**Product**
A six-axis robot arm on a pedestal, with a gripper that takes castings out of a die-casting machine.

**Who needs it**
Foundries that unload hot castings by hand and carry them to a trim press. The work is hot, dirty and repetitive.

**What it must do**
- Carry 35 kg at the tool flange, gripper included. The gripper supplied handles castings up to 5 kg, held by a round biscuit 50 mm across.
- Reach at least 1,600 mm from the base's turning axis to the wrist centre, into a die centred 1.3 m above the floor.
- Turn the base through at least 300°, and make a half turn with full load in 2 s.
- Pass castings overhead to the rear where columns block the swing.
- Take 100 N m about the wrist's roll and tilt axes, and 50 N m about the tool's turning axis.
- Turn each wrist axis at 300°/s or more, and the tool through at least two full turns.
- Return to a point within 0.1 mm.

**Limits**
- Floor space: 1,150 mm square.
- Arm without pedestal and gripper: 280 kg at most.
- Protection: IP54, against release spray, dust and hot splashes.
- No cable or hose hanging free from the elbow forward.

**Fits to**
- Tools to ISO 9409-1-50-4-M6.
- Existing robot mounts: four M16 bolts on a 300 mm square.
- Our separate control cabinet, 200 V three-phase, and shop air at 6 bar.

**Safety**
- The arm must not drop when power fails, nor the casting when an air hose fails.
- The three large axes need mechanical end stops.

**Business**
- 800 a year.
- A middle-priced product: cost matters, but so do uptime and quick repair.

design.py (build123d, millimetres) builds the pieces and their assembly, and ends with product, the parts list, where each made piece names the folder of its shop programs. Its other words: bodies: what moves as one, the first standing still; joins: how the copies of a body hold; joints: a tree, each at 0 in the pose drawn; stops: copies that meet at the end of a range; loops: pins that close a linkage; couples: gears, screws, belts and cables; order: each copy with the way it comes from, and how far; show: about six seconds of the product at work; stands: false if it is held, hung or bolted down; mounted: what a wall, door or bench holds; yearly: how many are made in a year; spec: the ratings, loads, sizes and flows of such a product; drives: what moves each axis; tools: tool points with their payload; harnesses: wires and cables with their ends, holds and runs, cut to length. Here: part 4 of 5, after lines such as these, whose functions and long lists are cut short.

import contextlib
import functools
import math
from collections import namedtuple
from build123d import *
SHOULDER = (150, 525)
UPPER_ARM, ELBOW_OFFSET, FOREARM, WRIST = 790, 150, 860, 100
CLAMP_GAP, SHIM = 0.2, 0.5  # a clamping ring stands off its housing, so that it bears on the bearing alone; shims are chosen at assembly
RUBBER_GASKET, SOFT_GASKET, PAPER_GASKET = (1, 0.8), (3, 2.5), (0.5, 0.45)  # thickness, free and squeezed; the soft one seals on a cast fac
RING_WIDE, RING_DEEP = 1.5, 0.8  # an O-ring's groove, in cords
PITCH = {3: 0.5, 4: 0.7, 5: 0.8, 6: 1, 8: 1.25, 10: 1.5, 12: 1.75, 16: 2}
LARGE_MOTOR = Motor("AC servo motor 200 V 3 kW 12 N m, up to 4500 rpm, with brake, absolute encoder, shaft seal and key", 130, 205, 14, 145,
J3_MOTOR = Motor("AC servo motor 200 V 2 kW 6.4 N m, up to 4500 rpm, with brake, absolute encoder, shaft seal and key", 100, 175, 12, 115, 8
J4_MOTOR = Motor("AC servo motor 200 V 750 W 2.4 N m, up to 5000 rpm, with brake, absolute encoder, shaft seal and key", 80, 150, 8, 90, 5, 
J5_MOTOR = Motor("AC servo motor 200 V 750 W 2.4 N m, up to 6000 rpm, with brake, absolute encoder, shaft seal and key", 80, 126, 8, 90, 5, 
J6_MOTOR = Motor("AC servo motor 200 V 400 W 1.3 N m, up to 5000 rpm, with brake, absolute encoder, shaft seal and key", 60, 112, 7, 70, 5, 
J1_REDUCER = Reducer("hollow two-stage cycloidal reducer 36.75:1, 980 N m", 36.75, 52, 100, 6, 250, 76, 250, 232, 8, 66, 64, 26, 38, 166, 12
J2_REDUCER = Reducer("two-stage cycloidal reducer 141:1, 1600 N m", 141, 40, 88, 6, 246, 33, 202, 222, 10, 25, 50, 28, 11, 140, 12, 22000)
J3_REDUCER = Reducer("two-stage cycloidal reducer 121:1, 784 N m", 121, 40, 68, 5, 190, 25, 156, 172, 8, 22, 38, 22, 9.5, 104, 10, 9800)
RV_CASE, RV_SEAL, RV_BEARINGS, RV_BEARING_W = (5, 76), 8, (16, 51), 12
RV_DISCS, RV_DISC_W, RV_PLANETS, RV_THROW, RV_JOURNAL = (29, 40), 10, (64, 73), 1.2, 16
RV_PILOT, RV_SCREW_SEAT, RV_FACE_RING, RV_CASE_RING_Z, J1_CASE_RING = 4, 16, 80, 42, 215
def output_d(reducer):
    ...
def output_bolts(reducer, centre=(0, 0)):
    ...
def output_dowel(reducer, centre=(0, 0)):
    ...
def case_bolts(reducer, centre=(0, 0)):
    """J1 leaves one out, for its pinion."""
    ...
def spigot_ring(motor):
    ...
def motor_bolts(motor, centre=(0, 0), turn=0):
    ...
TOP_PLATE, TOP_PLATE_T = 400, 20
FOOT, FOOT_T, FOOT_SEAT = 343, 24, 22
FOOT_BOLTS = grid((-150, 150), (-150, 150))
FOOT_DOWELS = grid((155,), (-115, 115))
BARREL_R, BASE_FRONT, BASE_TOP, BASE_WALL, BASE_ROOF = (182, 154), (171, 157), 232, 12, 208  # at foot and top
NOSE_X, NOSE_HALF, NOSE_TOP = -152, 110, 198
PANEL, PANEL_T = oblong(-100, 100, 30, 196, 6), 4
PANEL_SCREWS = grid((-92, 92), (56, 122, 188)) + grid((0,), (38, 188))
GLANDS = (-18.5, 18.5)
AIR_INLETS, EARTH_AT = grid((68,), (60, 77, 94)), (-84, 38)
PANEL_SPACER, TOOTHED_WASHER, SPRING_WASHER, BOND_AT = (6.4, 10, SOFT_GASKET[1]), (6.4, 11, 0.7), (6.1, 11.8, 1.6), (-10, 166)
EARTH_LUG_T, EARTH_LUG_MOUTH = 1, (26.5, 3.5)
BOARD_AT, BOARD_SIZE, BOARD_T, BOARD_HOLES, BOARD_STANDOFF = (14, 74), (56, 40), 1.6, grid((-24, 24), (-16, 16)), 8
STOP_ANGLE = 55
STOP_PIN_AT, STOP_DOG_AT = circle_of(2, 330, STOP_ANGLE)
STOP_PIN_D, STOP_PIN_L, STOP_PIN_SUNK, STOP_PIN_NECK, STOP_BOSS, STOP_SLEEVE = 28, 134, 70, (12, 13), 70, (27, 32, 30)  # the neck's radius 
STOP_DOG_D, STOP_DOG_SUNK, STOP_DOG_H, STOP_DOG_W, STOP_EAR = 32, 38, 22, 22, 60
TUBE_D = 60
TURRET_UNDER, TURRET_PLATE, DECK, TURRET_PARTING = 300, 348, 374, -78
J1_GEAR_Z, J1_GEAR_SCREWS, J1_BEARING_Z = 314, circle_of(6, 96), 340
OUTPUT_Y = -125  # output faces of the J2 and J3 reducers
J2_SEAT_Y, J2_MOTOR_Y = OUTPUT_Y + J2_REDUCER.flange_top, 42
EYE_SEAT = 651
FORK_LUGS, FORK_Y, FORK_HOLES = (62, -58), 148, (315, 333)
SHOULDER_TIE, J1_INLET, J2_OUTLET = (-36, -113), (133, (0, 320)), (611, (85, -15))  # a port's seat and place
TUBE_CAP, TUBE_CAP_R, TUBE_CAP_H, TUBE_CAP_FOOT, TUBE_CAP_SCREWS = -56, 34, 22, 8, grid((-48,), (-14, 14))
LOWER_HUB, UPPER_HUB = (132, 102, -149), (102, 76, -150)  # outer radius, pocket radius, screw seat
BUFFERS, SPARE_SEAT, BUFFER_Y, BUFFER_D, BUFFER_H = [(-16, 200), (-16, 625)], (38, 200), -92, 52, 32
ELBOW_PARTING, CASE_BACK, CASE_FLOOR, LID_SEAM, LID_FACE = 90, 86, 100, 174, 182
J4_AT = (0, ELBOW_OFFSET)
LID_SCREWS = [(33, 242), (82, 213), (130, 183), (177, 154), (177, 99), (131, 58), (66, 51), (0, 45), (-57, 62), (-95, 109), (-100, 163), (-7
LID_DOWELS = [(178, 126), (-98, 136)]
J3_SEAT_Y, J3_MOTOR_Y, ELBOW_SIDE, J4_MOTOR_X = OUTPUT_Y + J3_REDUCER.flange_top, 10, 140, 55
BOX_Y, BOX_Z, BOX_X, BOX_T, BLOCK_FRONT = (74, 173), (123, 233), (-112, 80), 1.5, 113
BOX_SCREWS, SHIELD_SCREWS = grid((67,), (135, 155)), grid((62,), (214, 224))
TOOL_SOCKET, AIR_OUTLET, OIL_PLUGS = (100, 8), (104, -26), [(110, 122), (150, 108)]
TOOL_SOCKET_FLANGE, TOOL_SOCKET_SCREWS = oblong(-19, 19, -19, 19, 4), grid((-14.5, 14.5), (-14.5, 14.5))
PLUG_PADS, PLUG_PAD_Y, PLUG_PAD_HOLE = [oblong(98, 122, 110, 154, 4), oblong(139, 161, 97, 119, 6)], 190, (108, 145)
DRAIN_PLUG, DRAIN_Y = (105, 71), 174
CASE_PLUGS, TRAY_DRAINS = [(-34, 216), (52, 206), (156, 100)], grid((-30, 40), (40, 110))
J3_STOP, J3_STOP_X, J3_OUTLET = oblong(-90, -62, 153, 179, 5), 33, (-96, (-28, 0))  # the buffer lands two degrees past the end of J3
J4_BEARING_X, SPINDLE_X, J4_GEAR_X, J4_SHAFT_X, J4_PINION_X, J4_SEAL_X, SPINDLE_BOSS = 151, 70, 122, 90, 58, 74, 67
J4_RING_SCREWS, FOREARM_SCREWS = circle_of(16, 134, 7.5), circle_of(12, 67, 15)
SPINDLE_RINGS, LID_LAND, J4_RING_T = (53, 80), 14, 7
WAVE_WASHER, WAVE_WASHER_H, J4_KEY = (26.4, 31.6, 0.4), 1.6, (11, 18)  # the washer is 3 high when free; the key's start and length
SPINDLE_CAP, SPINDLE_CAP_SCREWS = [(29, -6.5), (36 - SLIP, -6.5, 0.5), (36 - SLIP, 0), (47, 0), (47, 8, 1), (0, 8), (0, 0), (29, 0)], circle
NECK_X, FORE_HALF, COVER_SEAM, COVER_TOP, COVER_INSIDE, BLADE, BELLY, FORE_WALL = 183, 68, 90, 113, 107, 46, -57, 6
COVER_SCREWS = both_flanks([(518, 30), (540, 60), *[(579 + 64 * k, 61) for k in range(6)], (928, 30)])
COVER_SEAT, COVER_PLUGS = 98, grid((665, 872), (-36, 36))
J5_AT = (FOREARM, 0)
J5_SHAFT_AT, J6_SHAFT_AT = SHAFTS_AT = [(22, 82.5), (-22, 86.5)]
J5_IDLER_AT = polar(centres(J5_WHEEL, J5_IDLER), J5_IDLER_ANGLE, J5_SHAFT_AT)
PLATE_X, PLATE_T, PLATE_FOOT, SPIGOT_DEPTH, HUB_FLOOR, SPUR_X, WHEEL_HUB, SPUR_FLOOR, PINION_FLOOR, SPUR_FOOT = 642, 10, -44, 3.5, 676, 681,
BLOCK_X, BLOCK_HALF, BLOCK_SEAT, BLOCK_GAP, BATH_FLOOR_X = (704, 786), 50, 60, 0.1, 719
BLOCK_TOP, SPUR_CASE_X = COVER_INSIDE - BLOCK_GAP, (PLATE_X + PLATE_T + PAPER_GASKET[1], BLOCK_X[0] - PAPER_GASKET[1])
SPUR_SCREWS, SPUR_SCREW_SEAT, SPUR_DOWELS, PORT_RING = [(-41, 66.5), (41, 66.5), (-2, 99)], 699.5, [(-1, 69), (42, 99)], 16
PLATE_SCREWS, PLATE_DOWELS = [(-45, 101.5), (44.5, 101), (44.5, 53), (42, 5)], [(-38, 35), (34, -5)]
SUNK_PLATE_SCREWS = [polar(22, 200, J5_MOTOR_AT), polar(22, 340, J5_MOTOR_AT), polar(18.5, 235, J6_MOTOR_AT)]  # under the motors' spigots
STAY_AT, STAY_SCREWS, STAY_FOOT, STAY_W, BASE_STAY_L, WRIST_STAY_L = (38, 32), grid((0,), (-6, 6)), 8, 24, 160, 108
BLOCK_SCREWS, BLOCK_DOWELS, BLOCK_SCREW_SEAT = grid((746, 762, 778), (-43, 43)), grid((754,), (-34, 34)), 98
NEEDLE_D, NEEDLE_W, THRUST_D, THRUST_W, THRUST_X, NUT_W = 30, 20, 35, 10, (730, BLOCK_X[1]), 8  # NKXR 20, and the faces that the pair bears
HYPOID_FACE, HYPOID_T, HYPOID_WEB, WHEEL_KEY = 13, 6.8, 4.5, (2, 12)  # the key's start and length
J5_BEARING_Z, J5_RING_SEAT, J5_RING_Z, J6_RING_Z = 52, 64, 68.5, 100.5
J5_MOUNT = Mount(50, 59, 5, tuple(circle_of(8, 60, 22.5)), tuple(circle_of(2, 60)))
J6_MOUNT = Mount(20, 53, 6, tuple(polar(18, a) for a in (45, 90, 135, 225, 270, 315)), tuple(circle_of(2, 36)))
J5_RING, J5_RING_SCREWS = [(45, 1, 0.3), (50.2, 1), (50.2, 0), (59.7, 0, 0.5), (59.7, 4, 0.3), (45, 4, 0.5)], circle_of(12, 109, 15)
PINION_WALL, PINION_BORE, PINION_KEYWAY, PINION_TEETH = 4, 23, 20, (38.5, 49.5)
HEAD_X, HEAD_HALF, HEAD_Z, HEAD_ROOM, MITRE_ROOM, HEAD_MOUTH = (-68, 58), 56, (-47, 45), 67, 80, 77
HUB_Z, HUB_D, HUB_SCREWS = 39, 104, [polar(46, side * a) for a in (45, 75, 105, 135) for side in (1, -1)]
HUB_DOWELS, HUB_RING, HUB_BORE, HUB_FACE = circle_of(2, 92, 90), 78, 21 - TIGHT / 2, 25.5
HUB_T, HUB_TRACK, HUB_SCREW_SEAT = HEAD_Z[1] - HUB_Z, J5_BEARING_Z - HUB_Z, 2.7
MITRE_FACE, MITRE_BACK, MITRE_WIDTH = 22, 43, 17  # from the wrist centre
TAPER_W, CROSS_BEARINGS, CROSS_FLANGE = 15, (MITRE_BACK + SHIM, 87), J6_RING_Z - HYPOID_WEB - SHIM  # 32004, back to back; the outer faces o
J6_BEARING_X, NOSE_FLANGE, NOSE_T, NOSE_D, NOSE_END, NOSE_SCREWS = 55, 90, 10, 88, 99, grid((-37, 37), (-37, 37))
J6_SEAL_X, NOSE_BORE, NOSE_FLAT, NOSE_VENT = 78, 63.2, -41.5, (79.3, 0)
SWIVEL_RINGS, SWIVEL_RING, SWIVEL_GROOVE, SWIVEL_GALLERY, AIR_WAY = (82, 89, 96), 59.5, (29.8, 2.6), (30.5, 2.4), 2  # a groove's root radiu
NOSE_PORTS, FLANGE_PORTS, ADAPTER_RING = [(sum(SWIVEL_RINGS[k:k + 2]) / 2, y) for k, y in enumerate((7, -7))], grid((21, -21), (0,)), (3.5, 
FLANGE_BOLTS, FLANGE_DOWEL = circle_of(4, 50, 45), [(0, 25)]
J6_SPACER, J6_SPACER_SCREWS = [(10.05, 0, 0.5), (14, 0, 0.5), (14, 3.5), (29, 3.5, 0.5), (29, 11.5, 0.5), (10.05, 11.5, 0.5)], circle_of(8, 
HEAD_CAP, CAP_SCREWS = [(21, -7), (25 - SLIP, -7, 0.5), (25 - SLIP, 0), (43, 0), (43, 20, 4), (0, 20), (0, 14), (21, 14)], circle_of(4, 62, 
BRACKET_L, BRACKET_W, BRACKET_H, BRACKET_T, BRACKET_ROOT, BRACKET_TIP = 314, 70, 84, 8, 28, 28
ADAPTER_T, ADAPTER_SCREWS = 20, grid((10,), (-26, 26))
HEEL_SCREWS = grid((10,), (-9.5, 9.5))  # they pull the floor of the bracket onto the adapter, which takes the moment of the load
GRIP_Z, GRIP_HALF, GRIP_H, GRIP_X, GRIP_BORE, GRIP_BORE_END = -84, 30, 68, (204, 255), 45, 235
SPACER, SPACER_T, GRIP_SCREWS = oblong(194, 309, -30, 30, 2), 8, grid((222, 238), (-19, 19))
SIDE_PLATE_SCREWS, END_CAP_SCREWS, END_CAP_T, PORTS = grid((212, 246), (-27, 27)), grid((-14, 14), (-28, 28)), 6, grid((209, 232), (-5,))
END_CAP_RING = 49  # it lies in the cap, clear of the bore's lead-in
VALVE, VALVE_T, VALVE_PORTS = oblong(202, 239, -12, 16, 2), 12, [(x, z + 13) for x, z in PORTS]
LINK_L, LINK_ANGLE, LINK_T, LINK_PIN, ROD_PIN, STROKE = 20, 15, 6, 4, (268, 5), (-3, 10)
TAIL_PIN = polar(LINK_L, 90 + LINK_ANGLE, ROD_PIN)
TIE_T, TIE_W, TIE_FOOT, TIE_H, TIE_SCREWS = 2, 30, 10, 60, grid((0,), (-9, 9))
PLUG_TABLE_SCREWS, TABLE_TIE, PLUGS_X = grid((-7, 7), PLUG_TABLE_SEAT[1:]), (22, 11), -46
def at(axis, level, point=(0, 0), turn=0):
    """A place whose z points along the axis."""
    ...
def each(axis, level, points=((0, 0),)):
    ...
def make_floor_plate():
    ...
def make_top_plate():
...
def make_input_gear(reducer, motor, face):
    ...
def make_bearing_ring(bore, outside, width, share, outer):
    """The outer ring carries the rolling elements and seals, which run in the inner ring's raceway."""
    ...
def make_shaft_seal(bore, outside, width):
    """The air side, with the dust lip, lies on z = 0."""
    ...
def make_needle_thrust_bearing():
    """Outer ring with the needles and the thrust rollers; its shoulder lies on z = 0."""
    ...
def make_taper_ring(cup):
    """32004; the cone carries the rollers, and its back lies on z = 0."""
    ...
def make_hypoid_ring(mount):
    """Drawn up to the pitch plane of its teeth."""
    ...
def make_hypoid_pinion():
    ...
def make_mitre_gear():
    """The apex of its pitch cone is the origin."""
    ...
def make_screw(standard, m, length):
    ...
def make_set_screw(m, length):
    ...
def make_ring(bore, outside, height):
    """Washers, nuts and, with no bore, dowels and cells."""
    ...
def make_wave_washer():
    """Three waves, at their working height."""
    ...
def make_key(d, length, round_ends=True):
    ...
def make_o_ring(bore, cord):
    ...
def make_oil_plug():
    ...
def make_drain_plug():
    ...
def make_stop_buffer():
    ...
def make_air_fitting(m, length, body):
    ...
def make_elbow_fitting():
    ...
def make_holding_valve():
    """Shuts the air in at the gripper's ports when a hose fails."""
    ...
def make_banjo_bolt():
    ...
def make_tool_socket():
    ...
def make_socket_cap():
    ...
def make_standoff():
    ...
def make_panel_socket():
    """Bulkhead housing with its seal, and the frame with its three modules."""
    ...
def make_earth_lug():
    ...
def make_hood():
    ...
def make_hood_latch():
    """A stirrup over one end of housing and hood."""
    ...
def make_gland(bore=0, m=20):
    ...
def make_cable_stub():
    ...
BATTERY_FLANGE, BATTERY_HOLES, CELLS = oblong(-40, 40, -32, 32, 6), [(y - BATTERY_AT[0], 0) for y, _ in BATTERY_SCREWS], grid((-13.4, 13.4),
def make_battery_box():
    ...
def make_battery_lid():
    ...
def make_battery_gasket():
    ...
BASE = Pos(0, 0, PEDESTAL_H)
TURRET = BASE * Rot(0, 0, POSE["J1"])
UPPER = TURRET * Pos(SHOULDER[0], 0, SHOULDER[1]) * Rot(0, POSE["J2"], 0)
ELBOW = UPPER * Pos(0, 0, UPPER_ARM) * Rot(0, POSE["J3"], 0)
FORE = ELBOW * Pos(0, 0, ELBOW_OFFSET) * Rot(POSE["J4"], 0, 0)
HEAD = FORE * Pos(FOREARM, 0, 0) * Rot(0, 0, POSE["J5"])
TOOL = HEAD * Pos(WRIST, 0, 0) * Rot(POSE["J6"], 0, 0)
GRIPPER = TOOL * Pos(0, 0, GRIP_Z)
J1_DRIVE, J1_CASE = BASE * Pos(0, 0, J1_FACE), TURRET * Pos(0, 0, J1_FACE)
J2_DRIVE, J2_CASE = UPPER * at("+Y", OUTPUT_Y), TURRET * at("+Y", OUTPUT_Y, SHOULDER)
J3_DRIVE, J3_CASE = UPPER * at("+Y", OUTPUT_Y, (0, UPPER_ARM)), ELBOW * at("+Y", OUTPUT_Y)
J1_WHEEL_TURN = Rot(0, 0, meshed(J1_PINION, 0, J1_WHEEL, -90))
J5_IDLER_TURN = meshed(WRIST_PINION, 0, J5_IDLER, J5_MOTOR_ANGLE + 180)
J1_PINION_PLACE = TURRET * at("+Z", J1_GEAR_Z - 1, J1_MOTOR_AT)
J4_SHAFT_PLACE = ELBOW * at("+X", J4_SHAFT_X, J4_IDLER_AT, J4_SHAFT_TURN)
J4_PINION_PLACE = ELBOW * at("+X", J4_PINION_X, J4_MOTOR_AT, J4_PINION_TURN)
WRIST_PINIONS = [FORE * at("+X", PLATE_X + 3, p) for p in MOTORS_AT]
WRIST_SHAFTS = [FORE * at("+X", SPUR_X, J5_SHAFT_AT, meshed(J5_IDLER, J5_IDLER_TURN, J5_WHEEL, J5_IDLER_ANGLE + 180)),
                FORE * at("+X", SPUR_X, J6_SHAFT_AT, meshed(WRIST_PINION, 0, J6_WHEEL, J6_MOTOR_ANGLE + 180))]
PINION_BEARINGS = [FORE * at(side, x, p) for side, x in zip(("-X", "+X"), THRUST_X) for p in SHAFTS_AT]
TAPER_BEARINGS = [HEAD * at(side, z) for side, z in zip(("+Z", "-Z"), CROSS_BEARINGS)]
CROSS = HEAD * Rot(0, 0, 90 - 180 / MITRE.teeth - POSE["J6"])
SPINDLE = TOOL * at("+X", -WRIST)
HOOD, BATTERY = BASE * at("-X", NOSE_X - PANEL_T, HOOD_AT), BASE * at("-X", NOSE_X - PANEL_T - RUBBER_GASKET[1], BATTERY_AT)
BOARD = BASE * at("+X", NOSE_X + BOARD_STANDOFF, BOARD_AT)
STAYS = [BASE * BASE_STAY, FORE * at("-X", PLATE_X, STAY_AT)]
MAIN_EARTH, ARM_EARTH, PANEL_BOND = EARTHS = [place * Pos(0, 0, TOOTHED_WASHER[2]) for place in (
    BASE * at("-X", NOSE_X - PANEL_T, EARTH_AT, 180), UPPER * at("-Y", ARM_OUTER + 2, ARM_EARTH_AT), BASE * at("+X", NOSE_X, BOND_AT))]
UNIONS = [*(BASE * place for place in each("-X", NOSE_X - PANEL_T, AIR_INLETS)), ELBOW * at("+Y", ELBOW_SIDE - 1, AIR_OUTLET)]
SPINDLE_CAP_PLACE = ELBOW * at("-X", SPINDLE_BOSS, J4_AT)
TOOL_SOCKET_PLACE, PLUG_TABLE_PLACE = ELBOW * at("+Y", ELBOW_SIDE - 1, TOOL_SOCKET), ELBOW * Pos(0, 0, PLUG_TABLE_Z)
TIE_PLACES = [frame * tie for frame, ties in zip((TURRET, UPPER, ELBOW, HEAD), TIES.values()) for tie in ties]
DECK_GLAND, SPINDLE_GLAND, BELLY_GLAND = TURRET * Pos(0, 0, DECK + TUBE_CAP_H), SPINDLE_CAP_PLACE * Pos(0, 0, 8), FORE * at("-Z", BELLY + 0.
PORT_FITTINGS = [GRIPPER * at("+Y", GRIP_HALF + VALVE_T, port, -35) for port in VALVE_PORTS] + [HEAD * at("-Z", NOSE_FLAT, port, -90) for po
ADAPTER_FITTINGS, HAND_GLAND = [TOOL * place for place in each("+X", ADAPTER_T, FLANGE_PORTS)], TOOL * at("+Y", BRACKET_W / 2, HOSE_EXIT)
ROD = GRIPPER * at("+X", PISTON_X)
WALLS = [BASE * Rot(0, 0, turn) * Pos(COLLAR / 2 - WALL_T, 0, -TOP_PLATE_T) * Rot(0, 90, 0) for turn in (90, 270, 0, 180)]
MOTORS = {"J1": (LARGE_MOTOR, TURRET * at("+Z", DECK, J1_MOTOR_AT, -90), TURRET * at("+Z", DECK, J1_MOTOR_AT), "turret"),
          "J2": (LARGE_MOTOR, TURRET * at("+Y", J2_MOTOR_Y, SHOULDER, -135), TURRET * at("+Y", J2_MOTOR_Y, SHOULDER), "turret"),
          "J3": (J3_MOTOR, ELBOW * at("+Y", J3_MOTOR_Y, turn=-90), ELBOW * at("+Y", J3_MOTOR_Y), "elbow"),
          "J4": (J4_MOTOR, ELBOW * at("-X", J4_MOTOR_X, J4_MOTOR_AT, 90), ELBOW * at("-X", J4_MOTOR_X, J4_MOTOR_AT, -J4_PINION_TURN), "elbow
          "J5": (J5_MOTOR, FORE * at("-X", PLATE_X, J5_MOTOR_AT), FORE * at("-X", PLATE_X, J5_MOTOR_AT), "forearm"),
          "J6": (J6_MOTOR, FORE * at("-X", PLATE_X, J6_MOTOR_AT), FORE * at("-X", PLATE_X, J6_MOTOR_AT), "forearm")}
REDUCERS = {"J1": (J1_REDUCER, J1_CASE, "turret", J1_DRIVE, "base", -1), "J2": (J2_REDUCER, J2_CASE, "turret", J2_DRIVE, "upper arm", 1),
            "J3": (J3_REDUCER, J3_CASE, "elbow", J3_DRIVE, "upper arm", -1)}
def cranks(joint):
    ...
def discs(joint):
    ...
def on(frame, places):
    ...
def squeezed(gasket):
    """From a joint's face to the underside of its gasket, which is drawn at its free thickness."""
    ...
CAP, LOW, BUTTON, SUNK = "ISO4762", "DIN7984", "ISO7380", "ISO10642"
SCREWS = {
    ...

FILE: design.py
    "J1 output screw": (CAP, 12, 35, "base", on(BASE, each("-Z", BASE_ROOF + 2, output_bolts(J1_REDUCER)))),
    "J1 wheel screw": (CAP, 6, 20, "J1 centre gear", on(TURRET * J1_WHEEL_TURN, each("+Z", J1_GEAR_Z + 11, J1_GEAR_SCREWS))),
    "J2 case screw": (CAP, 10, 35, "turret", on(TURRET, each("-Y", OUTPUT_Y + RV_SCREW_SEAT, case_bolts(J2_REDUCER, SHOULDER)))),
    "J2 output screw": (CAP, 12, 40, "upper arm", on(UPPER, each("-Y", LOWER_HUB[2], output_bolts(J2_REDUCER)))),
    "J2 input screw": (CAP, 6, 80, "J2 rotor", [J2_CASE * at("-Z", RV_PLANETS[0] - 2)]),
    "J3 case screw": (CAP, 8, 25, "elbow", on(ELBOW, each("-Y", OUTPUT_Y + RV_SCREW_SEAT, case_bolts(J3_REDUCER)))),
    "J3 output screw": (CAP, 10, 40, "upper arm", on(UPPER, each("-Y", UPPER_HUB[2], output_bolts(J3_REDUCER, (0, UPPER_ARM))))),
    "J3 input screw": (CAP, 6, 45, "J3 rotor", [J3_CASE * at("-Z", RV_PLANETS[0] - 2)]),
    **{f"{joint} motor screw": (CAP, motor.bolt, length, body, on(place, each("+Z", motor.flange + (joint == "J3"), motor_bolts(motor))))
       for (joint, (motor, place, _, body)), length in zip(MOTORS.items(), (25, 25, 25, 20, 16, 16))},
    "Guard screw": (BUTTON, 5, 10, "turret", on(TURRET, GUARD_SCREWS)),
    "Lug screw": (CAP, 10, 12, "turret", [TURRET * at("+Y", FORK_Y, (FORK_LUGS[1], FORK_HOLES[1]))]),
    "Eye thread screw": (CAP, 10, 12, "turret", [TURRET * at("+Z", EYE_SEAT, (SHOULDER[0], TURRET_PARTING))]),  # in place of the eye bolt that lifts the bare turret
    "Tube cap screw": (CAP, 5, 16, "turret", on(TURRET, each("+Z", DECK + TUBE_CAP_FOOT, TUBE_CAP_SCREWS))),
    "Buffer screw": (CAP, 16, 30, "upper arm", on(UPPER, each("+Y", BUFFER_Y + 14, BUFFERS))),
    "J3 cover screw": (BUTTON, 5, 12, "elbow", on(ELBOW, J3_COVER_SCREWS)),
    "Box screw": (BUTTON, 5, 10, "elbow", on(ELBOW, each("+Y", BOX_Y[1], BOX_SCREWS) + each("-Y", BOX_Y[0] - BOX_T, SHIELD_SCREWS))),
    "Tool socket screw": (BUTTON, 3, 10, "elbow", on(TOOL_SOCKET_PLACE, each("+Z", 4, TOOL_SOCKET_SCREWS))),
    "Plug table screw": (BUTTON, 5, 10, "elbow", on(PLUG_TABLE_PLACE, each("+Z", TIE_T, PLUG_TABLE_SCREWS))),
    "Lid screw": (CAP, 6, 20, "elbow", on(ELBOW, each("+X", LID_FACE, LID_SCREWS))),
    "J4 ring screw": (SUNK, 5, 20, "elbow", on(ELBOW * at("-X", J4_BEARING_X, J4_AT), each("+Z", J4_RING_T, J4_RING_SCREWS))),
    "Forearm screw": (CAP, 6, 70, "forearm", on(FORE, each("-X", J4_GEAR_X + 8, FOREARM_SCREWS))),
    "Spindle cap screw": (CAP, 4, 16, "elbow", on(SPINDLE_CAP_PLACE, each("+Z", 8, SPINDLE_CAP_SCREWS))),
    "J4 pinion screw": (CAP, J4_MOTOR.end_screw, 40, "J4 rotor", [J4_PINION_PLACE * Pos(0, 0, 58)]),
    "Wrist pinion screw": (CAP, J5_MOTOR.end_screw, 35, ["J5 rotor", "J6 rotor"], [place * Pos(0, 0, PINION_TEETH[1]) for place in WRIST_PINIONS]),
    "Wheel screw": (BUTTON, 5, 12, ["J5 shaft", "J6 shaft"], [place * at("-Z", -2) for place in WRIST_SHAFTS]),
    "Stay screw": (CAP, 5, 10, ["base"] * 2 + ["forearm"] * 2, [stay * place for stay in STAYS for place in each("+Z", TIE_T, STAY_SCREWS)]),
    "Plate screw": (CAP, 5, 20, "forearm", on(FORE, each("-X", PLATE_X, PLATE_SCREWS))),
    "Sunk plate screw": (SUNK, 5, 16, "forearm", on(FORE, each("-X", PLATE_X + SPIGOT_DEPTH, SUNK_PLATE_SCREWS))),
    "Spur case screw": (CAP, 5, 12, "forearm", on(FORE, each("-X", SPUR_SCREW_SEAT, SPUR_SCREWS))),
    "Block screw": (CAP, 6, 50, "forearm", on(FORE, each("+Z", BLOCK_SCREW_SEAT, BLOCK_SCREWS))),

    "J5 ring screw": (SUNK, 4, 12, "forearm", on(FORE * Pos(*J5_AT), each("+Z", J5_RING_SEAT + 4, J5_RING_SCREWS))),
    "J5 gear screw": (CAP, J5_MOUNT.screw, 16, "head", on(HEAD, each("+Z", J5_RING_Z + HYPOID_WEB, J5_MOUNT.screws))),
    "J6 gear screw": (BUTTON, J6_MOUNT.screw, 12, "cross shaft", on(CROSS, each("+Z", J6_RING_Z, J6_MOUNT.screws))),
    "Cover screw": (CAP, 5, 20, "forearm", on(FORE, each("+Z", COVER_SEAT, COVER_SCREWS))),
    "Belly screw": (BUTTON, 5, 8, "forearm", on(FORE, belly_seats())),
    "Hub screw": (LOW, 5, 12, "head", on(HEAD, each("+Z", HUB_Z + HUB_SCREW_SEAT, HUB_SCREWS))),
    "Nose screw": (CAP, 6, 20, "head", on(HEAD, each("+X", HEAD_X[1] + NOSE_T, NOSE_SCREWS))),
    "Head cap screw": (CAP, 4, 20, "head", on(HEAD, each("-X", HEAD_X[0] - 12, CAP_SCREWS))),
    "Shaft end screw": (CAP, 6, 12, "J1 rotor", [J1_PINION_PLACE * at("-Z", 17)]),
    "Mitre screw": (CAP, 8, 16, ["cross shaft", "flange"], [shaft * at("-Z", MITRE_FACE - 4) for shaft in (CROSS, SPINDLE)]),
    "J6 clamp screw": (CAP, 5, 16, "flange", on(SPINDLE, each("-Z", J6_BEARING_X - 8, J6_SPACER_SCREWS))),
    "Flange screw": (CAP, 6, 30, "flange", on(TOOL, each("+X", ADAPTER_T, FLANGE_BOLTS))),
    "Adapter screw": (CAP, 5, 12, "flange", on(TOOL, each("-Y", 5 - BRACKET_W / 2, ADAPTER_SCREWS) + each("+Y", BRACKET_W / 2 - 5, ADAPTER_SCREWS))),
    "Heel screw": (SUNK, 8, 20, "flange", on(TOOL, each("-Z", -BRACKET_H / 2, HEEL_SCREWS))),
    "Gripper screw": (CAP, 5, 25, "flange", on(TOOL, each("+Z", BRACKET_T - BRACKET_H / 2, GRIP_SCREWS))),
    "Cylinder screw": (CAP, 4, 14, "flange", on(GRIPPER, each("-X", GRIP_X[0] - END_CAP_T, END_CAP_SCREWS))),
    "Side plate screw": (BUTTON, 4, 8, "flange", on(GRIPPER, each("-Y", -GRIP_HALF - 2, SIDE_PLATE_SCREWS))),
    "Sensor screw": (BUTTON, 4, 6, "flange", on(GRIPPER, SENSOR_SEATS)),
    "Pivot screw": (BUTTON, 4, 20, "flange", on(GRIPPER, each("+Y", GRIP_HALF, PIVOT_SCREWS) + each("-Y", -GRIP_HALF, PIVOT_SCREWS))),
}

BALL, CROSSED = "deep groove ball bearing", "crossed roller bearing"
# Name: kind, bore, outside, width; for each: place, the copy and body that hold the outer ring, the copy and body in the inner ring
BEARINGS = {
    "Centre gear bearing": (BALL, 70, 90, 10, [(TURRET * Pos(0, 0, J1_BEARING_Z), "Turret-1", "turret", "J1 centre gear-1", "J1 centre gear")]),
    "J4 main bearing": (CROSSED, 80, 120, 16, [(ELBOW * at("+X", J4_BEARING_X, J4_AT), "Gear case lid-1", "elbow", "J4 spindle-1", "forearm")]),
    "J4 shaft bearing": (BALL, 12, 32, 10, [(J4_SHAFT_PLACE * Pos(0, 0, z), seat_in, "elbow", "J4 pinion shaft-1", "J4 shaft") for z, seat_in in ((0, "Elbow housing-1"), (62, "Gear case lid-1"))]),
    "Idler bearing": (BALL, 10, 26, 8, [(FORE * at("+X", SPUR_X + WHEEL_HUB + 1, J5_IDLER_AT), "J5 idler-1", "J5 idler", "Idler stud-1", "forearm")]),
    "J5 main bearing": (CROSSED, 70, 100, 13, [(FORE * Pos(*J5_AT, J5_BEARING_Z), "Forearm-1", "forearm", "J5 hub-1", "head")]),
    "J6 main bearing": (CROSSED, 50, 80, 13, [(HEAD * at("+X", J6_BEARING_X), "Nose housing-1", "head", "Tool flange-1", "flange")]),
}
# Every lip runs on a hardened and plunge-ground track. Name: bore, outside, width, place, the copy that it is pressed into, body
SEALS = {"J1 seal": (TUBE_D, 80, 8, TURRET * at("-Z", DECK), "Turret-1", "turret"),
         "J4 front seal": (90, 110, 12, ELBOW * at("-X", LID_FACE, J4_AT), "Gear case lid-1", "elbow"),
         "J4 rear seal": (48, 72, 8, ELBOW * at("+X", J4_SEAL_X, J4_AT), "Elbow housing-1", "elbow"),
         **{f"{joint} pinion seal": (15, THRUST_D + 1, 7, FORE * at("+X", BLOCK_X[0], p), "Pinion block-1", "forearm") for joint, p in zip(("J5", "J6"), SHAFTS_AT)},
         "J5 seal": (78, 90, 5, FORE * Pos(*J5_AT, BLADE), "Forearm-1", "forearm"),
         "J6 seal": (63, 75, 8, HEAD * at("-X", J6_SEAL_X), "Nose housing-1", "head"),
         **{f"{joint} reducer seal": (output_d(r), output_d(r) + 16, 7, place * Pos(0, 0, RV_SEAL), f"{joint} reducer case-1", body) for joint, (r, place, body, *_) in REDUCERS.items()}}
# Name: diameter, length; for each: place, the copy that it is pressed into (if any), body
DOWELS = {"Foot dowel": (12, 24, [(p, "Top plate-1", "base") for p in on(BASE, each("+Z", -12, FOOT_DOWELS))]),
          "Reducer dowel": (8, 18, [(carrier * at("-Z", 10, *output_dowel(r)), f"{joint} reducer carrier-1", body) for joint, (r, _, _, carrier, body, _) in REDUCERS.items()]),
          "Lid dowel": (6, 18, [(p, "Elbow housing-1", "elbow") for p in on(ELBOW, each("+X", LID_SEAM - 10, LID_DOWELS))]),
          "Plate dowel": (5, 12, [(p, "Spur case-1", "forearm") for p in on(FORE, each("-X", SPUR_CASE_X[0] + 6, PLATE_DOWELS))]),
          "Spur case dowel": (5, 12, [(p, "Pinion block-1", "forearm") for p in on(FORE, each("-X", BLOCK_X[0] + 6, SPUR_DOWELS))]),
          "Block dowel": (8, 14, [(p, "Forearm-1", "forearm") for p in on(FORE, each("+Z", BLOCK_SEAT - 8, BLOCK_DOWELS))]),
          "Hub dowel": (5, 12, [(p, "Wrist head-1", "head") for p in on(HEAD, each("+Z", HUB_Z - 8, HUB_DOWELS))]),
          "Ring dowel": (5, 16, [(p, "J5 hub-1", "head") for p in on(HEAD, each("+Z", HUB_Z + HUB_FACE - 8, J5_MOUNT.dowels))]),
          "Cross shaft dowel": (5, 12, [(p, "Cross shaft-1", "cross shaft") for p in on(CROSS, each("-Z", J6_RING_Z, J6_MOUNT.dowels))]),
          "Flange dowel": (6, 16, [(p, None, "flange") for p in on(TOOL, each("+X", -8, FLANGE_DOWEL))]),
          "Rod pin": (LINK_PIN, 16, [(GRIPPER * Pos(ROD_PIN[0], side * ROD_PIN[1], -8), "Piston-1", "piston") for side in (1, -1)]),
          "Tail pin": (LINK_PIN, 20, [(GRIPPER * Pos(TAIL_PIN[0], side * TAIL_PIN[1], -10), f"{name} finger-1", f"{name.lower()} finger") for side, name in ((1, "Left"), (-1, "Right"))])}
# Room: the body and the place of each of its plugs; J1 has its outlet in the base
ROOMS = {"wrist": [("forearm", p) for p in on(FORE, each("+Z", COVER_TOP - 1.5, COVER_PLUGS))],
         "J4": [("elbow", p) for p in on(ELBOW, [*each("+Y", PLUG_PAD_Y, OIL_PLUGS), *each("-X", CASE_BACK, CASE_PLUGS), at("+Y", DRAIN_Y, DRAIN_PLUG)])],
         "J3": [("upper arm", UPPER * at("-Y", UPPER_HUB[2], (0, UPPER_ARM))), ("elbow", ELBOW * at("-X", *J3_OUTLET))],
         "J2": [("upper arm", UPPER * at("-Y", LOWER_HUB[2])), ("turret", TURRET * at("+Z", *J2_OUTLET))],
         "J1": [("turret", TURRET * at("+Y", *J1_INLET))]}
PLUGS = [plug for plugs in ROOMS.values() for plug in plugs]
MITRE_KEYS = [shaft * Rot(0, 0, turn) * Pos(0, 0, MITRE_FACE + 1) for shaft in (CROSS, SPINDLE) for turn in (0, 180)]
# Name: bore, outside, thickness, the screws that they lie under
WASHERS = {"Seal washer": (8.7, 14, 1, "J3 motor screw"), "Shaft end washer": (6.6, 28, 3, "Shaft end screw"), "Wheel washer": (5.5, 18, 2, "Wheel screw"),
           "Mitre washer": (8.4, 28, 4, "Mitre screw")}
# Name: bore, cord, place of its middle, body
O_RINGS = {**{f"{joint} output O-ring": (RV_FACE_RING, 2, carrier * Pos(0, 0, RING_DEEP), body) for joint, (_, _, _, carrier, body, _) in REDUCERS.items()},
           "J1 case O-ring": (J1_CASE_RING, 2, J1_CASE * Pos(0, 0, RV_CASE[1] - RING_DEEP), "turret"),
           **{f"{joint} case O-ring": (r.body - 3.5, 2, case * Pos(0, 0, RV_CASE_RING_Z), body) for joint, (r, case, body, *_) in REDUCERS.items() if joint != "J1"},
           **{f"{joint} motor O-ring": (spigot_ring(motor), 1.5, place * Pos(0, 0, 0.75 * RING_DEEP), body) for joint, (motor, place, _, body) in MOTORS.items()},
           **{f"{side} neck O-ring": (bore, 2, FORE * at("+X", NECK_X - RING_DEEP), "forearm") for side, bore in zip(("Inner", "Outer"), SPINDLE_RINGS)},
           "Hub O-ring": (HUB_RING, 2, HEAD * Pos(0, 0, HUB_Z + RING_DEEP), "head"),
           "Spindle cap O-ring": (68.5, 2, SPINDLE_CAP_PLACE * Pos(0, 0, -3), "elbow"),
           **{f"{side} port O-ring": (PORT_RING, 2, FORE * Pos(*p, COVER_INSIDE + RING_DEEP), "forearm") for side, p in zip(("Right", "Left"), COVER_PLUGS)},
           "Nose O-ring": (80, 2, HEAD * at("+X", HEAD_X[1] + RING_DEEP), "head"),
           "Head cap O-ring": (46.5, 2, HEAD * at("+X", HEAD_X[0] + 3.5), "head"),
           "Cylinder O-ring": (END_CAP_RING, 2, GRIPPER * at("+X", GRIP_X[0] - RING_DEEP), "flange")}


def screws(name):
    return [place * make_screw(*SCREWS[name][:3]) for place in SCREWS[name][4]]


def washers(name):
    *sizes, screw = WASHERS[name]
    return [place * Pos(0, 0, -sizes[2]) * make_ring(*sizes) for place in SCREWS[screw][4]]


def rings(name, outer):
    kind, *sizes, uses = BEARINGS[name]
    return [place * make_bearing_ring(*sizes, 0.42 if kind == CROSSED else 0.3, outer) for place, *_ in uses]


def seal(name):
    return SEALS[name][3] * make_shaft_seal(*SEALS[name][:3])


def o_ring(name):
    return O_RINGS[name][2] * make_o_ring(*O_RINGS[name][:2])


def dowels(name):
    return [place * make_ring(0, *DOWELS[name][:2]) for place, *_ in DOWELS[name][2]]


if __name__ == "__main__":
    assembly = Compound(children=[
        Location() * make_floor_plate(),  # Floor plate-1
        *[place * make_wide_wall() for place in WALLS[:2]],  # Wide wall
        *[place * make_narrow_wall() for place in WALLS[2:]],  # Narrow wall
        BASE * Pos(0, 0, -TOP_PLATE_T) * make_top_plate(),  # Top plate-1
        BASE * make_base(),  # Base-1
        *[BASE * Pos(*p, FOOT_SEAT) * make_ring(17, 30, 3) for p in FOOT_BOLTS],  # Foot washer
        BASE * Pos(0, 0, BASE_ROOF) * make_cable_tube(),  # Cable tube-1
        BASE * J1_DRAIN * make_drain_plug(),  # Drain plug-1
        BASE * STOP_SOCKET * make_stop_pin(),  # Stop pin-1
        BASE * STOP_SOCKET * at("-Z", STOP_PIN_L) * make_ring(*STOP_SLEEVE),  # Stop sleeve-1
        BASE * STOP_SCREW * make_set_screw(8, 16),  # Stop pin screw-1
        TURRET * at("-Z", TURRET_UNDER + STOP_DOG_SUNK, STOP_DOG_AT, -STOP_ANGLE) * make_stop_dog(),  # Stop dog-1
        STAYS[0] * make_cable_stay(),  # Cable stay-1
        BASE * at("+X", NOSE_X) * squeezed(SOFT_GASKET) * make_panel_gasket(),  # Panel gasket-1
        *[BASE * place * make_ring(*PANEL_SPACER) for place in each("+X", NOSE_X, [*PANEL_SCREWS, EARTH_AT])],  # Panel spacer
        BASE * at("+X", NOSE_X - PANEL_T) * make_connector_panel(),  # Connector panel-1
        *[place * Pos(0, 0, -TOOTHED_WASHER[2]) * make_ring(*TOOTHED_WASHER) for place in EARTHS],  # Toothed washer
        MAIN_EARTH * make_earth_lug(),  # Earth lug-1
        MAIN_EARTH * Pos(0, 0, EARTH_LUG_T) * make_ring(*SPRING_WASHER),  # Spring washer-1
        HOOD * make_panel_socket(),  # Panel socket-1
        HOOD * make_hood(),  # Hood-1
        *[HOOD * Rot(0, 0, turn) * make_hood_latch() for turn in (0, 180)],  # Hood latch
        *[HOOD * Pos(0, y, 102) * make_gland() for y in GLANDS],  # Gland
        HOOD * make_cable_stub(),  # Cable stub-1
        BATTERY * make_battery_box(),  # Battery box-1
        BATTERY * Pos(0, 0, 3 + RUBBER_GASKET[1]) * make_battery_lid(),  # Battery lid-1
        *[BATTERY * Pos(0, 0, z) * squeezed(RUBBER_GASKET) * make_battery_gasket() for z in (-RUBBER_GASKET[1], 3)],  # Battery gasket
        *[BATTERY * Pos(*p, -47) * make_ring(0, 26.2, 50) for p in CELLS],  # Cell
        BOARD * make_battery_board(),  # Battery board-1
        *[BOARD * Pos(*p, -BOARD_STANDOFF) * make_standoff() for p in BOARD_HOLES],  # Standoff
        *[place * make_air_fitting(12, 12, 14) for place in UNIONS],  # Air union
        TIE_PLACES[0] * make_shoulder_bracket(),  # Shoulder bracket-1
        *[place * make_cable_bracket() for place in TIE_PLACES[1:]],  # Cable bracket
        TURRET * make_turret(),  # Turret-1
        TURRET * make_shoulder_guard(),  # Shoulder guard-1
        TURRET * Pos(0, 0, DECK) * make_tube_cap(),  # Tube cap-1
        DECK_GLAND * make_gland(22, 32),  # Deck gland-1
        *screws("Eye thread screw"),  # Eye thread screw
        J1_CASE * J1_WHEEL_TURN * make_centre_gear(),  # J1 centre gear-1
        TURRET * Pos(0, 0, J1_GEAR_Z) * J1_WHEEL_TURN * make_j1_wheel(),  # J1 wheel-1
        J1_PINION_PLACE * make_j1_pinion(),  # J1 pinion-1
        J2_CASE * make_input_gear(J2_REDUCER, LARGE_MOTOR, J2_MOTOR_Y),  # J2 input gear-1
        UPPER * make_upper_arm(),  # Upper arm-1
        *[UPPER * place * make_stop_buffer() for place in each("+Y", BUFFER_Y, BUFFERS)],  # Stop buffer
        J3_CASE * make_input_gear(J3_REDUCER, J3_MOTOR, J3_MOTOR_Y),  # J3 input gear-1
        ELBOW * make_elbow_housing(),  # Elbow housing-1
        ELBOW * make_gear_case_lid(),  # Gear case lid-1
        ELBOW * at("+X", LID_SEAM) * squeezed(PAPER_GASKET) * make_lid_gasket(),  # Lid gasket-1
        SPINDLE_CAP_PLACE * make_spindle_cap(),  # Spindle cap-1
        SPINDLE_GLAND * make_gland(13, 25),  # Spindle gland-1
        ELBOW * make_j3_motor_cover(),  # J3 motor cover-1
        ELBOW * Pos(BOX_X[1], sum(BOX_Y) / 2, BOX_Z[1]) * Rot(0, 180, 0) * make_motor_box(),  # Motor box-1
        ELBOW * at("-Y", BOX_Y[0]) * make_cable_shield(),  # Cable shield-1
        TOOL_SOCKET_PLACE * make_tool_socket(),  # Tool socket-1
        TOOL_SOCKET_PLACE * make_socket_cap(),  # Socket cap-1
        PLUG_TABLE_PLACE * make_plug_table(),  # Plug table-1
        J4_PINION_PLACE * make_j4_pinion(),  # J4 pinion-1
        J4_SHAFT_PLACE * make_j4_pinion_shaft(),  # J4 pinion shaft-1
        J4_SHAFT_PLACE * Pos(0, 0, J4_KEY[0]) * make_key(15, J4_KEY[1]),  # J4 key-1
        J4_SHAFT_PLACE * Pos(0, 0, -WAVE_WASHER_H) * make_wave_washer(),  # J4 wave washer-1
        J4_SHAFT_PLACE * at("-Z", -WAVE_WASHER_H) * make_ring(22, 31.9, SHIM),  # J4 shaft shim-1
        J4_SHAFT_PLACE * Pos(0, 0, 10) * make_j4_wheel(),  # J4 wheel-1
        FORE * at("+X", J4_GEAR_X) * make_j4_output_gear(),  # J4 output gear-1
        FORE * at("+X", SPINDLE_X) * make_j4_spindle(),  # J4 spindle-1
        ELBOW * at("-X", J4_BEARING_X, J4_AT) * make_j4_bearing_ring(),  # J4 bearing ring-1
        FORE * make_forearm(),  # Forearm-1
        *[place * make_gland(10) for place in (BELLY_GLAND, HAND_GLAND)],  # Hose gland
        FORE * Pos(0, 0, COVER_SEAM) * squeezed(RUBBER_GASKET) * make_cover_gasket(),  # Cover gasket-1
        FORE * make_long_cover(),  # Long cover-1
        *[place * make_oil_plug() for _, place in PLUGS],  # Oil plug
        FORE * make_wrist_motor_plate(),  # Wrist motor plate-1
        STAYS[1] * make_wrist_cable_stay(),  # Wrist cable stay-1
        FORE * at("+X", PLATE_X + PLATE_T) * squeezed(PAPER_GASKET) * make_plate_gasket(),  # Plate gasket-1
        FORE * make_spur_case(),  # Spur case-1
        FORE * at("+X", SPUR_CASE_X[1]) * squeezed(PAPER_GASKET) * make_block_gasket(),  # Block gasket-1
        FORE * make_bulkhead_seal(),  # Bulkhead seal-1
        WRIST_PINIONS[0] * make_j5_pinion(),  # J5 pinion-1
        WRIST_PINIONS[1] * make_j6_pinion(),  # J6 pinion-1
        FORE * at("+X", SPUR_X + WHEEL_HUB, J5_IDLER_AT, J5_IDLER_TURN) * make_j5_idler(),  # J5 idler-1
        FORE * at("+X", SPUR_FLOOR, J5_IDLER_AT) * make_idler_stud(),  # Idler stud-1
        WRIST_SHAFTS[0] * make_j5_wheel(),  # J5 wheel-1
        WRIST_SHAFTS[1] * make_j6_wheel(),  # J6 wheel-1
        *[place * Pos(0, 0, WHEEL_KEY[0]) * make_key(12, WHEEL_KEY[1]) for place in WRIST_SHAFTS],  # Wheel key
        WRIST_SHAFTS[0] * make_hypoid_pinion(),  # J5 hypoid pinion-1
        WRIST_SHAFTS[1] * make_hypoid_pinion(),  # J6 hypoid pinion-1
        *[place * make_needle_thrust_bearing() for place in PINION_BEARINGS],  # Pinion bearing outer
        *[place * at("-Z", THRUST_W) * make_ring(20, THRUST_D, 2.75) for place in PINION_BEARINGS],  # Pinion bearing inner
        *[place * Pos(0, 0, THRUST_W) * make_ring(20, 32, NUT_W) for place in PINION_BEARINGS[:2]],  # Lock nut
        *[place * Pos(0, 0, THRUST_W) * make_ring(20.1, 28, SHIM) for place in PINION_BEARINGS[2:]],  # Pinion shim
        FORE * make_pinion_block(),  # Pinion block-1
        FORE * Pos(*J5_AT, J5_RING_SEAT) * make_j5_bearing_ring(),  # J5 bearing ring-1
        HEAD * Pos(0, 0, HUB_Z + HUB_FACE) * make_j5_spacer(),  # J5 spacer-1
        HEAD * Pos(0, 0, J5_RING_Z) * make_hypoid_ring(J5_MOUNT),  # J5 hypoid ring-1
        CROSS * at("-Z", J6_RING_Z) * make_hypoid_ring(J6_MOUNT),  # J6 hypoid ring-1
        CROSS * Pos(0, 0, CROSS_FLANGE) * make_ring_shim(),  # Ring shim-1
        CROSS * make_cross_shaft(),  # Cross shaft-1
        *[place * make_taper_ring(True) for place in TAPER_BEARINGS],  # Cross shaft bearing outer
        *[place * make_taper_ring(False) for place in TAPER_BEARINGS],  # Cross shaft bearing inner
        CROSS * make_preload_sleeve(),  # Preload sleeve-1
        *[place * make_mitre_gear() for place in (CROSS, SPINDLE)],  # Mitre gear
        *[place * Pos(0, 0, MITRE_BACK) * make_ring(20.1, 28, SHIM) for place in (CROSS, SPINDLE)],  # Mitre shim
        *[place * make_key(20, 20, False) for place in MITRE_KEYS],  # Mitre key
        HEAD * make_wrist_head(),  # Wrist head-1
        HEAD * at("-X", HEAD_X[0]) * make_head_cap(),  # Head cap-1
        HEAD * Pos(0, 0, HUB_Z) * make_j5_hub(),  # J5 hub-1

        HEAD * make_nose_housing(),  # Nose housing-1
        SPINDLE * Pos(0, 0, MITRE_BACK + SHIM) * make_j6_spacer(),  # J6 spacer-1
        TOOL * at("+X", 0) * make_tool_flange(),  # Tool flange-1
        TOOL * make_flange_adapter(),  # Flange adapter-1
        TOOL * make_tool_bracket(),  # Tool bracket-1
        GRIPPER * make_gripper_spacer(),  # Gripper spacer-1
        GRIPPER * make_gripper_body(),  # Gripper body-1
        GRIPPER * make_cylinder_cap(),  # Cylinder cap-1
        GRIPPER * at("-Y", -GRIP_HALF) * make_side_plate(),  # Side plate-1
        GRIPPER * make_holding_valve(),  # Holding valve-1
        *[GRIPPER * place * make_banjo_bolt() for place in each("+Y", GRIP_HALF + VALVE_T, PORTS)],  # Banjo bolt
        *[place * make_elbow_fitting() for place in PORT_FITTINGS],  # Port fitting
        *[place * make_air_fitting(5, 4, 8) for place in ADAPTER_FITTINGS],  # Adapter fitting
        *[SPINDLE * Pos(0, 0, x) * make_o_ring(SWIVEL_RING, 2) for x in SWIVEL_RINGS],  # Swivel O-ring
        *[TOOL * place * make_o_ring(*ADAPTER_RING) for place in each("+X", RING_DEEP * ADAPTER_RING[1] / 2, FLANGE_PORTS)],  # Adapter O-ring
        ROD * make_piston(),  # Piston-1
        ROD * Pos(0, 0, 7) * make_o_ring(40.5, 2.5),  # Piston ring-1
        ROD * Pos(0, 0, 31.35) * make_o_ring(16.5, 2),  # Rod ring-1
        *[GRIPPER * Pos(ROD_PIN[0], side * ROD_PIN[1]) * Rot(0, 0, side * (90 + LINK_ANGLE)) * make_toggle_link() for side in (1, -1)],  # Toggle link
        *[GRIPPER * Pos(*p) * make_pivot_pin() for p in PIVOTS],  # Pivot pin
        GRIPPER * make_left_finger(),  # Left finger-1
        GRIPPER * make_right_finger(),  # Right finger-1
        J1_CASE * make_reducer_case(J1_REDUCER),  # J1 reducer case-1
        J1_DRIVE * make_reducer_carrier(J1_REDUCER),  # J1 reducer carrier-1
        *[J1_CASE * Pos(0, 0, z) * make_reducer_bearings(J1_REDUCER) for z in RV_BEARINGS],  # J1 reducer bearing
        *[place * make_reducer_crank(J1_REDUCER) for place in cranks("J1")],  # J1 crankshaft
        *[place * make_cycloid_disc(J1_REDUCER) for place in discs("J1")],  # J1 cycloid disc
        J2_CASE * make_reducer_case(J2_REDUCER),  # J2 reducer case-1
        J2_DRIVE * make_reducer_carrier(J2_REDUCER),  # J2 reducer carrier-1
        *[J2_CASE * Pos(0, 0, z) * make_reducer_bearings(J2_REDUCER) for z in RV_BEARINGS],  # J2 reducer bearing
        *[place * make_reducer_crank(J2_REDUCER) for place in cranks("J2")],  # J2 crankshaft
        *[place * make_cycloid_disc(J2_REDUCER) for place in discs("J2")],  # J2 cycloid disc
        J3_CASE * make_reducer_case(J3_REDUCER),  # J3 reducer case-1
        J3_DRIVE * make_reducer_carrier(J3_REDUCER),  # J3 reducer carrier-1
        *[J3_CASE * Pos(0, 0, z) * make_reducer_bearings(J3_REDUCER) for z in RV_BEARINGS],  # J3 reducer bearing
        *[place * make_reducer_crank(J3_REDUCER) for place in cranks("J3")],  # J3 crankshaft
        *[place * make_cycloid_disc(J3_REDUCER) for place in discs("J3")],  # J3 cycloid disc
        MOTORS["J1"][1] * make_motor_case(LARGE_MOTOR),  # Large motor case-1
        MOTORS["J1"][1] * make_motor_stator(LARGE_MOTOR),  # Large motor stator-1
        MOTORS["J1"][2] * make_motor_rotor(LARGE_MOTOR),  # Large motor rotor-1
        MOTORS["J1"][1] * make_motor_brake(LARGE_MOTOR),  # Large motor brake-1
        MOTORS["J1"][1] * make_motor_encoder(LARGE_MOTOR),  # Large motor encoder-1
        MOTORS["J2"][1] * make_motor_case(LARGE_MOTOR),  # Large motor case-2
        MOTORS["J2"][1] * make_motor_stator(LARGE_MOTOR),  # Large motor stator-2
        MOTORS["J2"][2] * make_motor_rotor(LARGE_MOTOR),  # Large motor rotor-2
        MOTORS["J2"][1] * make_motor_brake(LARGE_MOTOR),  # Large motor brake-2
        MOTORS["J2"][1] * make_motor_encoder(LARGE_MOTOR),  # Large motor encoder-2
        MOTORS["J3"][1] * make_motor_case(J3_MOTOR),  # J3 motor case-1
        MOTORS["J3"][1] * make_motor_stator(J3_MOTOR),  # J3 motor stator-1
        MOTORS["J3"][2] * make_motor_rotor(J3_MOTOR),  # J3 motor rotor-1
        MOTORS["J3"][1] * make_motor_brake(J3_MOTOR),  # J3 motor brake-1
        MOTORS["J3"][1] * make_motor_encoder(J3_MOTOR),  # J3 motor encoder-1
        MOTORS["J4"][1] * make_motor_case(J4_MOTOR),  # J4 motor case-1
        MOTORS["J4"][1] * make_motor_stator(J4_MOTOR),  # J4 motor stator-1
        MOTORS["J4"][2] * make_motor_rotor(J4_MOTOR),  # J4 motor rotor-1
        MOTORS["J4"][1] * make_motor_brake(J4_MOTOR),  # J4 motor brake-1
        MOTORS["J4"][1] * make_motor_encoder(J4_MOTOR),  # J4 motor encoder-1
        MOTORS["J5"][1] * make_motor_case(J5_MOTOR),  # J5 motor case-1
        MOTORS["J5"][1] * make_motor_stator(J5_MOTOR),  # J5 motor stator-1
        MOTORS["J5"][2] * make_motor_rotor(J5_MOTOR),  # J5 motor rotor-1
        MOTORS["J5"][1] * make_motor_brake(J5_MOTOR),  # J5 motor brake-1
        MOTORS["J5"][1] * make_motor_encoder(J5_MOTOR),  # J5 motor encoder-1
        MOTORS["J6"][1] * make_motor_case(J6_MOTOR),  # J6 motor case-1
        MOTORS["J6"][1] * make_motor_stator(J6_MOTOR),  # J6 motor stator-1
        MOTORS["J6"][2] * make_motor_rotor(J6_MOTOR),  # J6 motor rotor-1
        MOTORS["J6"][1] * make_motor_brake(J6_MOTOR),  # J6 motor brake-1
        MOTORS["J6"][1] * make_motor_encoder(J6_MOTOR),  # J6 motor encoder-1
        *rings("Centre gear bearing", True),  # Centre gear bearing outer
        *rings("Centre gear bearing", False),  # Centre gear bearing inner
        *rings("J4 main bearing", True),  # J4 main bearing outer
        *rings("J4 main bearing", False),  # J4 main bearing inner
        *rings("J4 shaft bearing", True),  # J4 shaft bearing outer
        *rings("J4 shaft bearing", False),  # J4 shaft bearing inner
        *rings("Idler bearing", True),  # Idler bearing outer
        *rings("Idler bearing", False),  # Idler bearing inner
        *rings("J5 main bearing", True),  # J5 main bearing outer
        *rings("J5 main bearing", False),  # J5 main bearing inner
        *rings("J6 main bearing", True),  # J6 main bearing outer
        *rings("J6 main bearing", False),  # J6 main bearing inner
        seal("J1 seal"),  # J1 seal-1
        seal("J4 front seal"),  # J4 front seal-1
        seal("J4 rear seal"),  # J4 rear seal-1
        seal("J5 pinion seal"),  # J5 pinion seal-1
        seal("J6 pinion seal"),  # J6 pinion seal-1
        seal("J5 seal"),  # J5 seal-1
        seal("J6 seal"),  # J6 seal-1
        seal("J1 reducer seal"),  # J1 reducer seal-1
        seal("J2 reducer seal"),  # J2 reducer seal-1
        seal("J3 reducer seal"),  # J3 reducer seal-1
        o_ring("J1 output O-ring"),  # J1 output O-ring-1
        o_ring("J2 output O-ring"),  # J2 output O-ring-1
        o_ring("J3 output O-ring"),  # J3 output O-ring-1
        o_ring("J1 case O-ring"),  # J1 case O-ring-1
        o_ring("J2 case O-ring"),  # J2 case O-ring-1
        o_ring("J3 case O-ring"),  # J3 case O-ring-1
        o_ring("J1 motor O-ring"),  # J1 motor O-ring-1
        o_ring("J2 motor O-ring"),  # J2 motor O-ring-1
        o_ring("J3 motor O-ring"),  # J3 motor O-ring-1
        o_ring("J4 motor O-ring"),  # J4 motor O-ring-1
        o_ring("J5 motor O-ring"),  # J5 motor O-ring-1
        o_ring("J6 motor O-ring"),  # J6 motor O-ring-1
        o_ring("Spindle cap O-ring"),  # Spindle cap O-ring-1
        o_ring("Left port O-ring"),  # Left port O-ring-1
        o_ring("Right port O-ring"),  # Right port O-ring-1
        o_ring("Inner neck O-ring"),  # Inner neck O-ring-1
        o_ring("Outer neck O-ring"),  # Outer neck O-ring-1
        o_ring("Hub O-ring"),  # Hub O-ring-1
        o_ring("Nose O-ring"),  # Nose O-ring-1
        o_ring("Head cap O-ring"),  # Head cap O-ring-1
        o_ring("Cylinder O-ring"),  # Cylinder O-ring-1
        *dowels("Foot dowel"),  # Foot dowel
        *dowels("Reducer dowel"),  # Reducer dowel
        *dowels("Lid dowel"),  # Lid dowel
        *dowels("Plate dowel"),  # Plate dowel
        *dowels("Block dowel"),  # Block dowel
        *dowels("Hub dowel"),  # Hub dowel
        *dowels("Ring dowel"),  # Ring dowel
        *dowels("Cross shaft dowel"),  # Cross shaft dowel
        *dowels("Spur case dowel"),  # Spur case dowel
        *dowels("Flange dowel"),  # Flange dowel
        *dowels("Rod pin"),  # Rod pin
        *dowels("Tail pin"),  # Tail pin
        *washers("Seal washer"),  # Seal washer
        *washers("Shaft end washer"),  # Shaft end washer
        *washers("Wheel washer"),  # Wheel washer
        *washers("Mitre washer"),  # Mitre washer
        *screws("Foot bolt"),  # Foot bolt
        *screws("Panel screw"),  # Panel screw
        *screws("Earth screw"),  # Earth screw
        *screws("Panel earth screw"),  # Panel earth screw
        *screws("Arm earth screw"),  # Arm earth screw
        *screws("Socket screw"),  # Socket screw
        *screws("Battery screw"),  # Battery screw
        *screws("Board screw"),  # Board screw
        *screws("Bracket screw"),  # Bracket screw
        *screws("J1 case screw"),  # J1 case screw
        *screws("J1 output screw"),  # J1 output screw
        *screws("J1 wheel screw"),  # J1 wheel screw
        *screws("J2 case screw"),  # J2 case screw
        *screws("J2 output screw"),  # J2 output screw
        *screws("J2 input screw"),  # J2 input screw
        *screws("J3 case screw"),  # J3 case screw
        *screws("J3 output screw"),  # J3 output screw
        *screws("J3 input screw"),  # J3 input screw
        *screws("J1 motor screw"),  # J1 motor screw
        *screws("J2 motor screw"),  # J2 motor screw
        *screws("J3 motor screw"),  # J3 motor screw
        *screws("J4 motor screw"),  # J4 motor screw
        *screws("J5 motor screw"),  # J5 motor screw
        *screws("J6 motor screw"),  # J6 motor screw
        *screws("Guard screw"),  # Guard screw
        *screws("Tube cap screw"),  # Tube cap screw
        *screws("Buffer screw"),  # Buffer screw
        *screws("J3 cover screw"),  # J3 cover screw
        *screws("Box screw"),  # Box screw
        *screws("Lid screw"),  # Lid screw
        *screws("J4 ring screw"),  # J4 ring screw
        *screws("Forearm screw"),  # Forearm screw
        *screws("Spindle cap screw"),  # Spindle cap screw
        *screws("J4 pinion screw"),  # J4 pinion screw
        *screws("Wrist pinion screw"),  # Wrist pinion screw
        *screws("Wheel screw"),  # Wheel screw
        *screws("Stay screw"),  # Stay screw
        *screws("Plate screw"),  # Plate screw
        *screws("Sunk plate screw"),  # Sunk plate screw
        *screws("Spur case screw"),  # Spur case screw
        *screws("Block screw"),  # Block screw
        *screws("J5 ring screw"),  # J5 ring screw
        *screws("J5 gear screw"),  # J5 gear screw
        *screws("J6 gear screw"),  # J6 gear screw
        *screws("Cover screw"),  # Cover screw
        *screws("Hub screw"),  # Hub screw
        *screws("Nose screw"),  # Nose screw
        *screws("Head cap screw"),  # Head cap screw
        *screws("Shaft end screw"),  # Shaft end screw
        *screws("Mitre screw"),  # Mitre screw
        *screws("J6 clamp screw"),  # J6 clamp screw
        *screws("Flange screw"),  # Flange screw
        *screws("Adapter screw"),  # Adapter screw
        *screws("Heel screw"),  # Heel screw
        *screws("Gripper screw"),  # Gripper screw
        *screws("Cylinder screw"),  # Cylinder screw
        *screws("Side plate screw"),  # Side plate screw
        *screws("Pivot screw"),  # Pivot screw
        *screws("Sensor screw"),  # Sensor screw
        *screws("Lug screw"),  # Lug screw
        *screws("Belly screw"),  # Belly screw
        *screws("Tool socket screw"),  # Tool socket screw
        *screws("Plug table screw"),  # Plug table screw
    ])


# ================================================================ the product
YELLOW, DARK, GREY = "#e0bb14 paint", "#3c3b3d paint", "#c6c4bd paint"
IRON, DUCTILE, A356, ALU = "cast iron", "ductile iron", "aluminium A356", "aluminium 6061-T6"
MILD, SHEET, C45, CRMO, GEAR_STEEL = "mild steel S235", "steel DC01", "steel C45", "alloy steel 42CrMo4", "case-hardening steel 16MnCr5"
PIECES, BODIES = {}, {"base": []}


def listed(name, bodies, **entry):
    """Enters a piece, and its copies on their bodies."""
    PIECES[name] = entry
    for k, body in enumerate([bodies] if isinstance(bodies, str) else bodies):
        BODIES.setdefault(body, []).append(f"{name}-{k + 1}")


def made(material, finish, pieces):
    for name, bodies in pieces.items():
        listed(name, bodies, folder=name.lower().replace(" ", "_"), material=material, finish=finish)


def thread(male, d, pitch, start, end):
    return {"male": male, "d": d, "pitch": pitch, "from": [0, 0, start], "to": [0, 0, end]}


def holes(places, m, depth, pitch=0):
    return [{"male": False, "d": m, "pitch": pitch or PITCH[m], "from": list(p.position), "to": list((p * Pos(0, 0, -depth)).position)} for p in places]


made(MILD, GREY, {"Floor plate": "base", "Wide wall": ["base"] * 2, "Narrow wall": ["base"] * 2, "Top plate": "base"})
made(IRON, DARK, {"Base": "base"})
made("structural steel S355", "blackened steel", {"Stop pin": "base"})
made(MILD, DARK, {"Connector panel": "base"})
made(DUCTILE, YELLOW, {"Turret": "turret", "Upper arm": "upper arm"})
made(A356, YELLOW, {"Elbow housing": "elbow", "Gear case lid": "elbow", "Forearm": "forearm", "Long cover": "forearm", "Wrist head": "head"})
made(A356, YELLOW, {"Shoulder guard": "turret", "J3 motor cover": "elbow"})  # cast under low pressure in metal moulds
made(SHEET, YELLOW, {"Motor box": "elbow", "Cable shield": "elbow"})
made(SHEET, "zinc steel", {"Shoulder bracket": "turret", "Cable bracket": [body for body, ties in TIES.items() for _ in ties][1:],
                           "Cable stay": "base", "Plug table": "elbow", "Wrist cable stay": "forearm"})
made("card", "card", {"Lid gasket": "elbow", "Plate gasket": "forearm", "Block gasket": "forearm"})  # oil-proof gasket paper
made("rubber NBR", "black rubber", {"Cover gasket": "forearm", "Panel gasket": "base", "Battery gasket": ["base"] * 2})
made(ALU, YELLOW, {"Head cap": "head"})
made(ALU, "aluminium", {"Wrist motor plate": "forearm", "Spur case": "forearm", "Flange adapter": "flange", "Tool bracket": "flange",
                        "Gripper spacer": "flange", "Gripper body": "flange", "Cylinder cap": "flange", "Tube cap": "turret", "Spindle cap": "elbow"})
made(GEAR_STEEL, "steel", {"J1 wheel": "J1 centre gear", "J1 pinion": "J1 rotor", "J4 pinion": "J4 rotor", "J4 pinion shaft": "J4 shaft", "J4 wheel": "J4 shaft", "J4 output gear": "forearm",
                           "J5 pinion": "J5 rotor", "J6 pinion": "J6 rotor", "J5 idler": "J5 idler", "J5 wheel": "J5 shaft", "J6 wheel": "J6 shaft"})
made(C45, "steel", {"Cable tube": "base", "Pinion block": "forearm", "J4 bearing ring": "elbow", "J5 bearing ring": "forearm", "Idler stud": "forearm", "J5 spacer": "head", "Preload sleeve": "cross shaft", "J6 spacer": "flange"})
made(CRMO, "steel", {"J4 spindle": "forearm", "Stop dog": "turret", "J5 hub": "head", "Cross shaft": "cross shaft"})
made(CRMO, "blackened steel", {"Nose housing": "head", "Tool flange": "flange", "Toggle link": ["left link", "right link"], "Pivot pin": ["flange"] * 2})
made(CRMO, "steel", {"Left finger": "left finger", "Right finger": "right finger"})
made("stainless steel 303", "stainless steel", {"Piston": "piston"})
made("stainless steel 304", "stainless steel", {"Side plate": "flange", "Ring shim": "cross shaft"})
made("FR4", "green", {"Battery board": "base"})

MOTOR_PARTS = {"case": ("aluminium", "black paint", 0.2), "stator": ("steel", "copper", 0.4), "rotor": ("steel", "steel", 0.22), "brake": ("steel", "blackened steel", 0.15), "encoder": ("PBT-GF30", "#b5201a plastic", 0.03)}
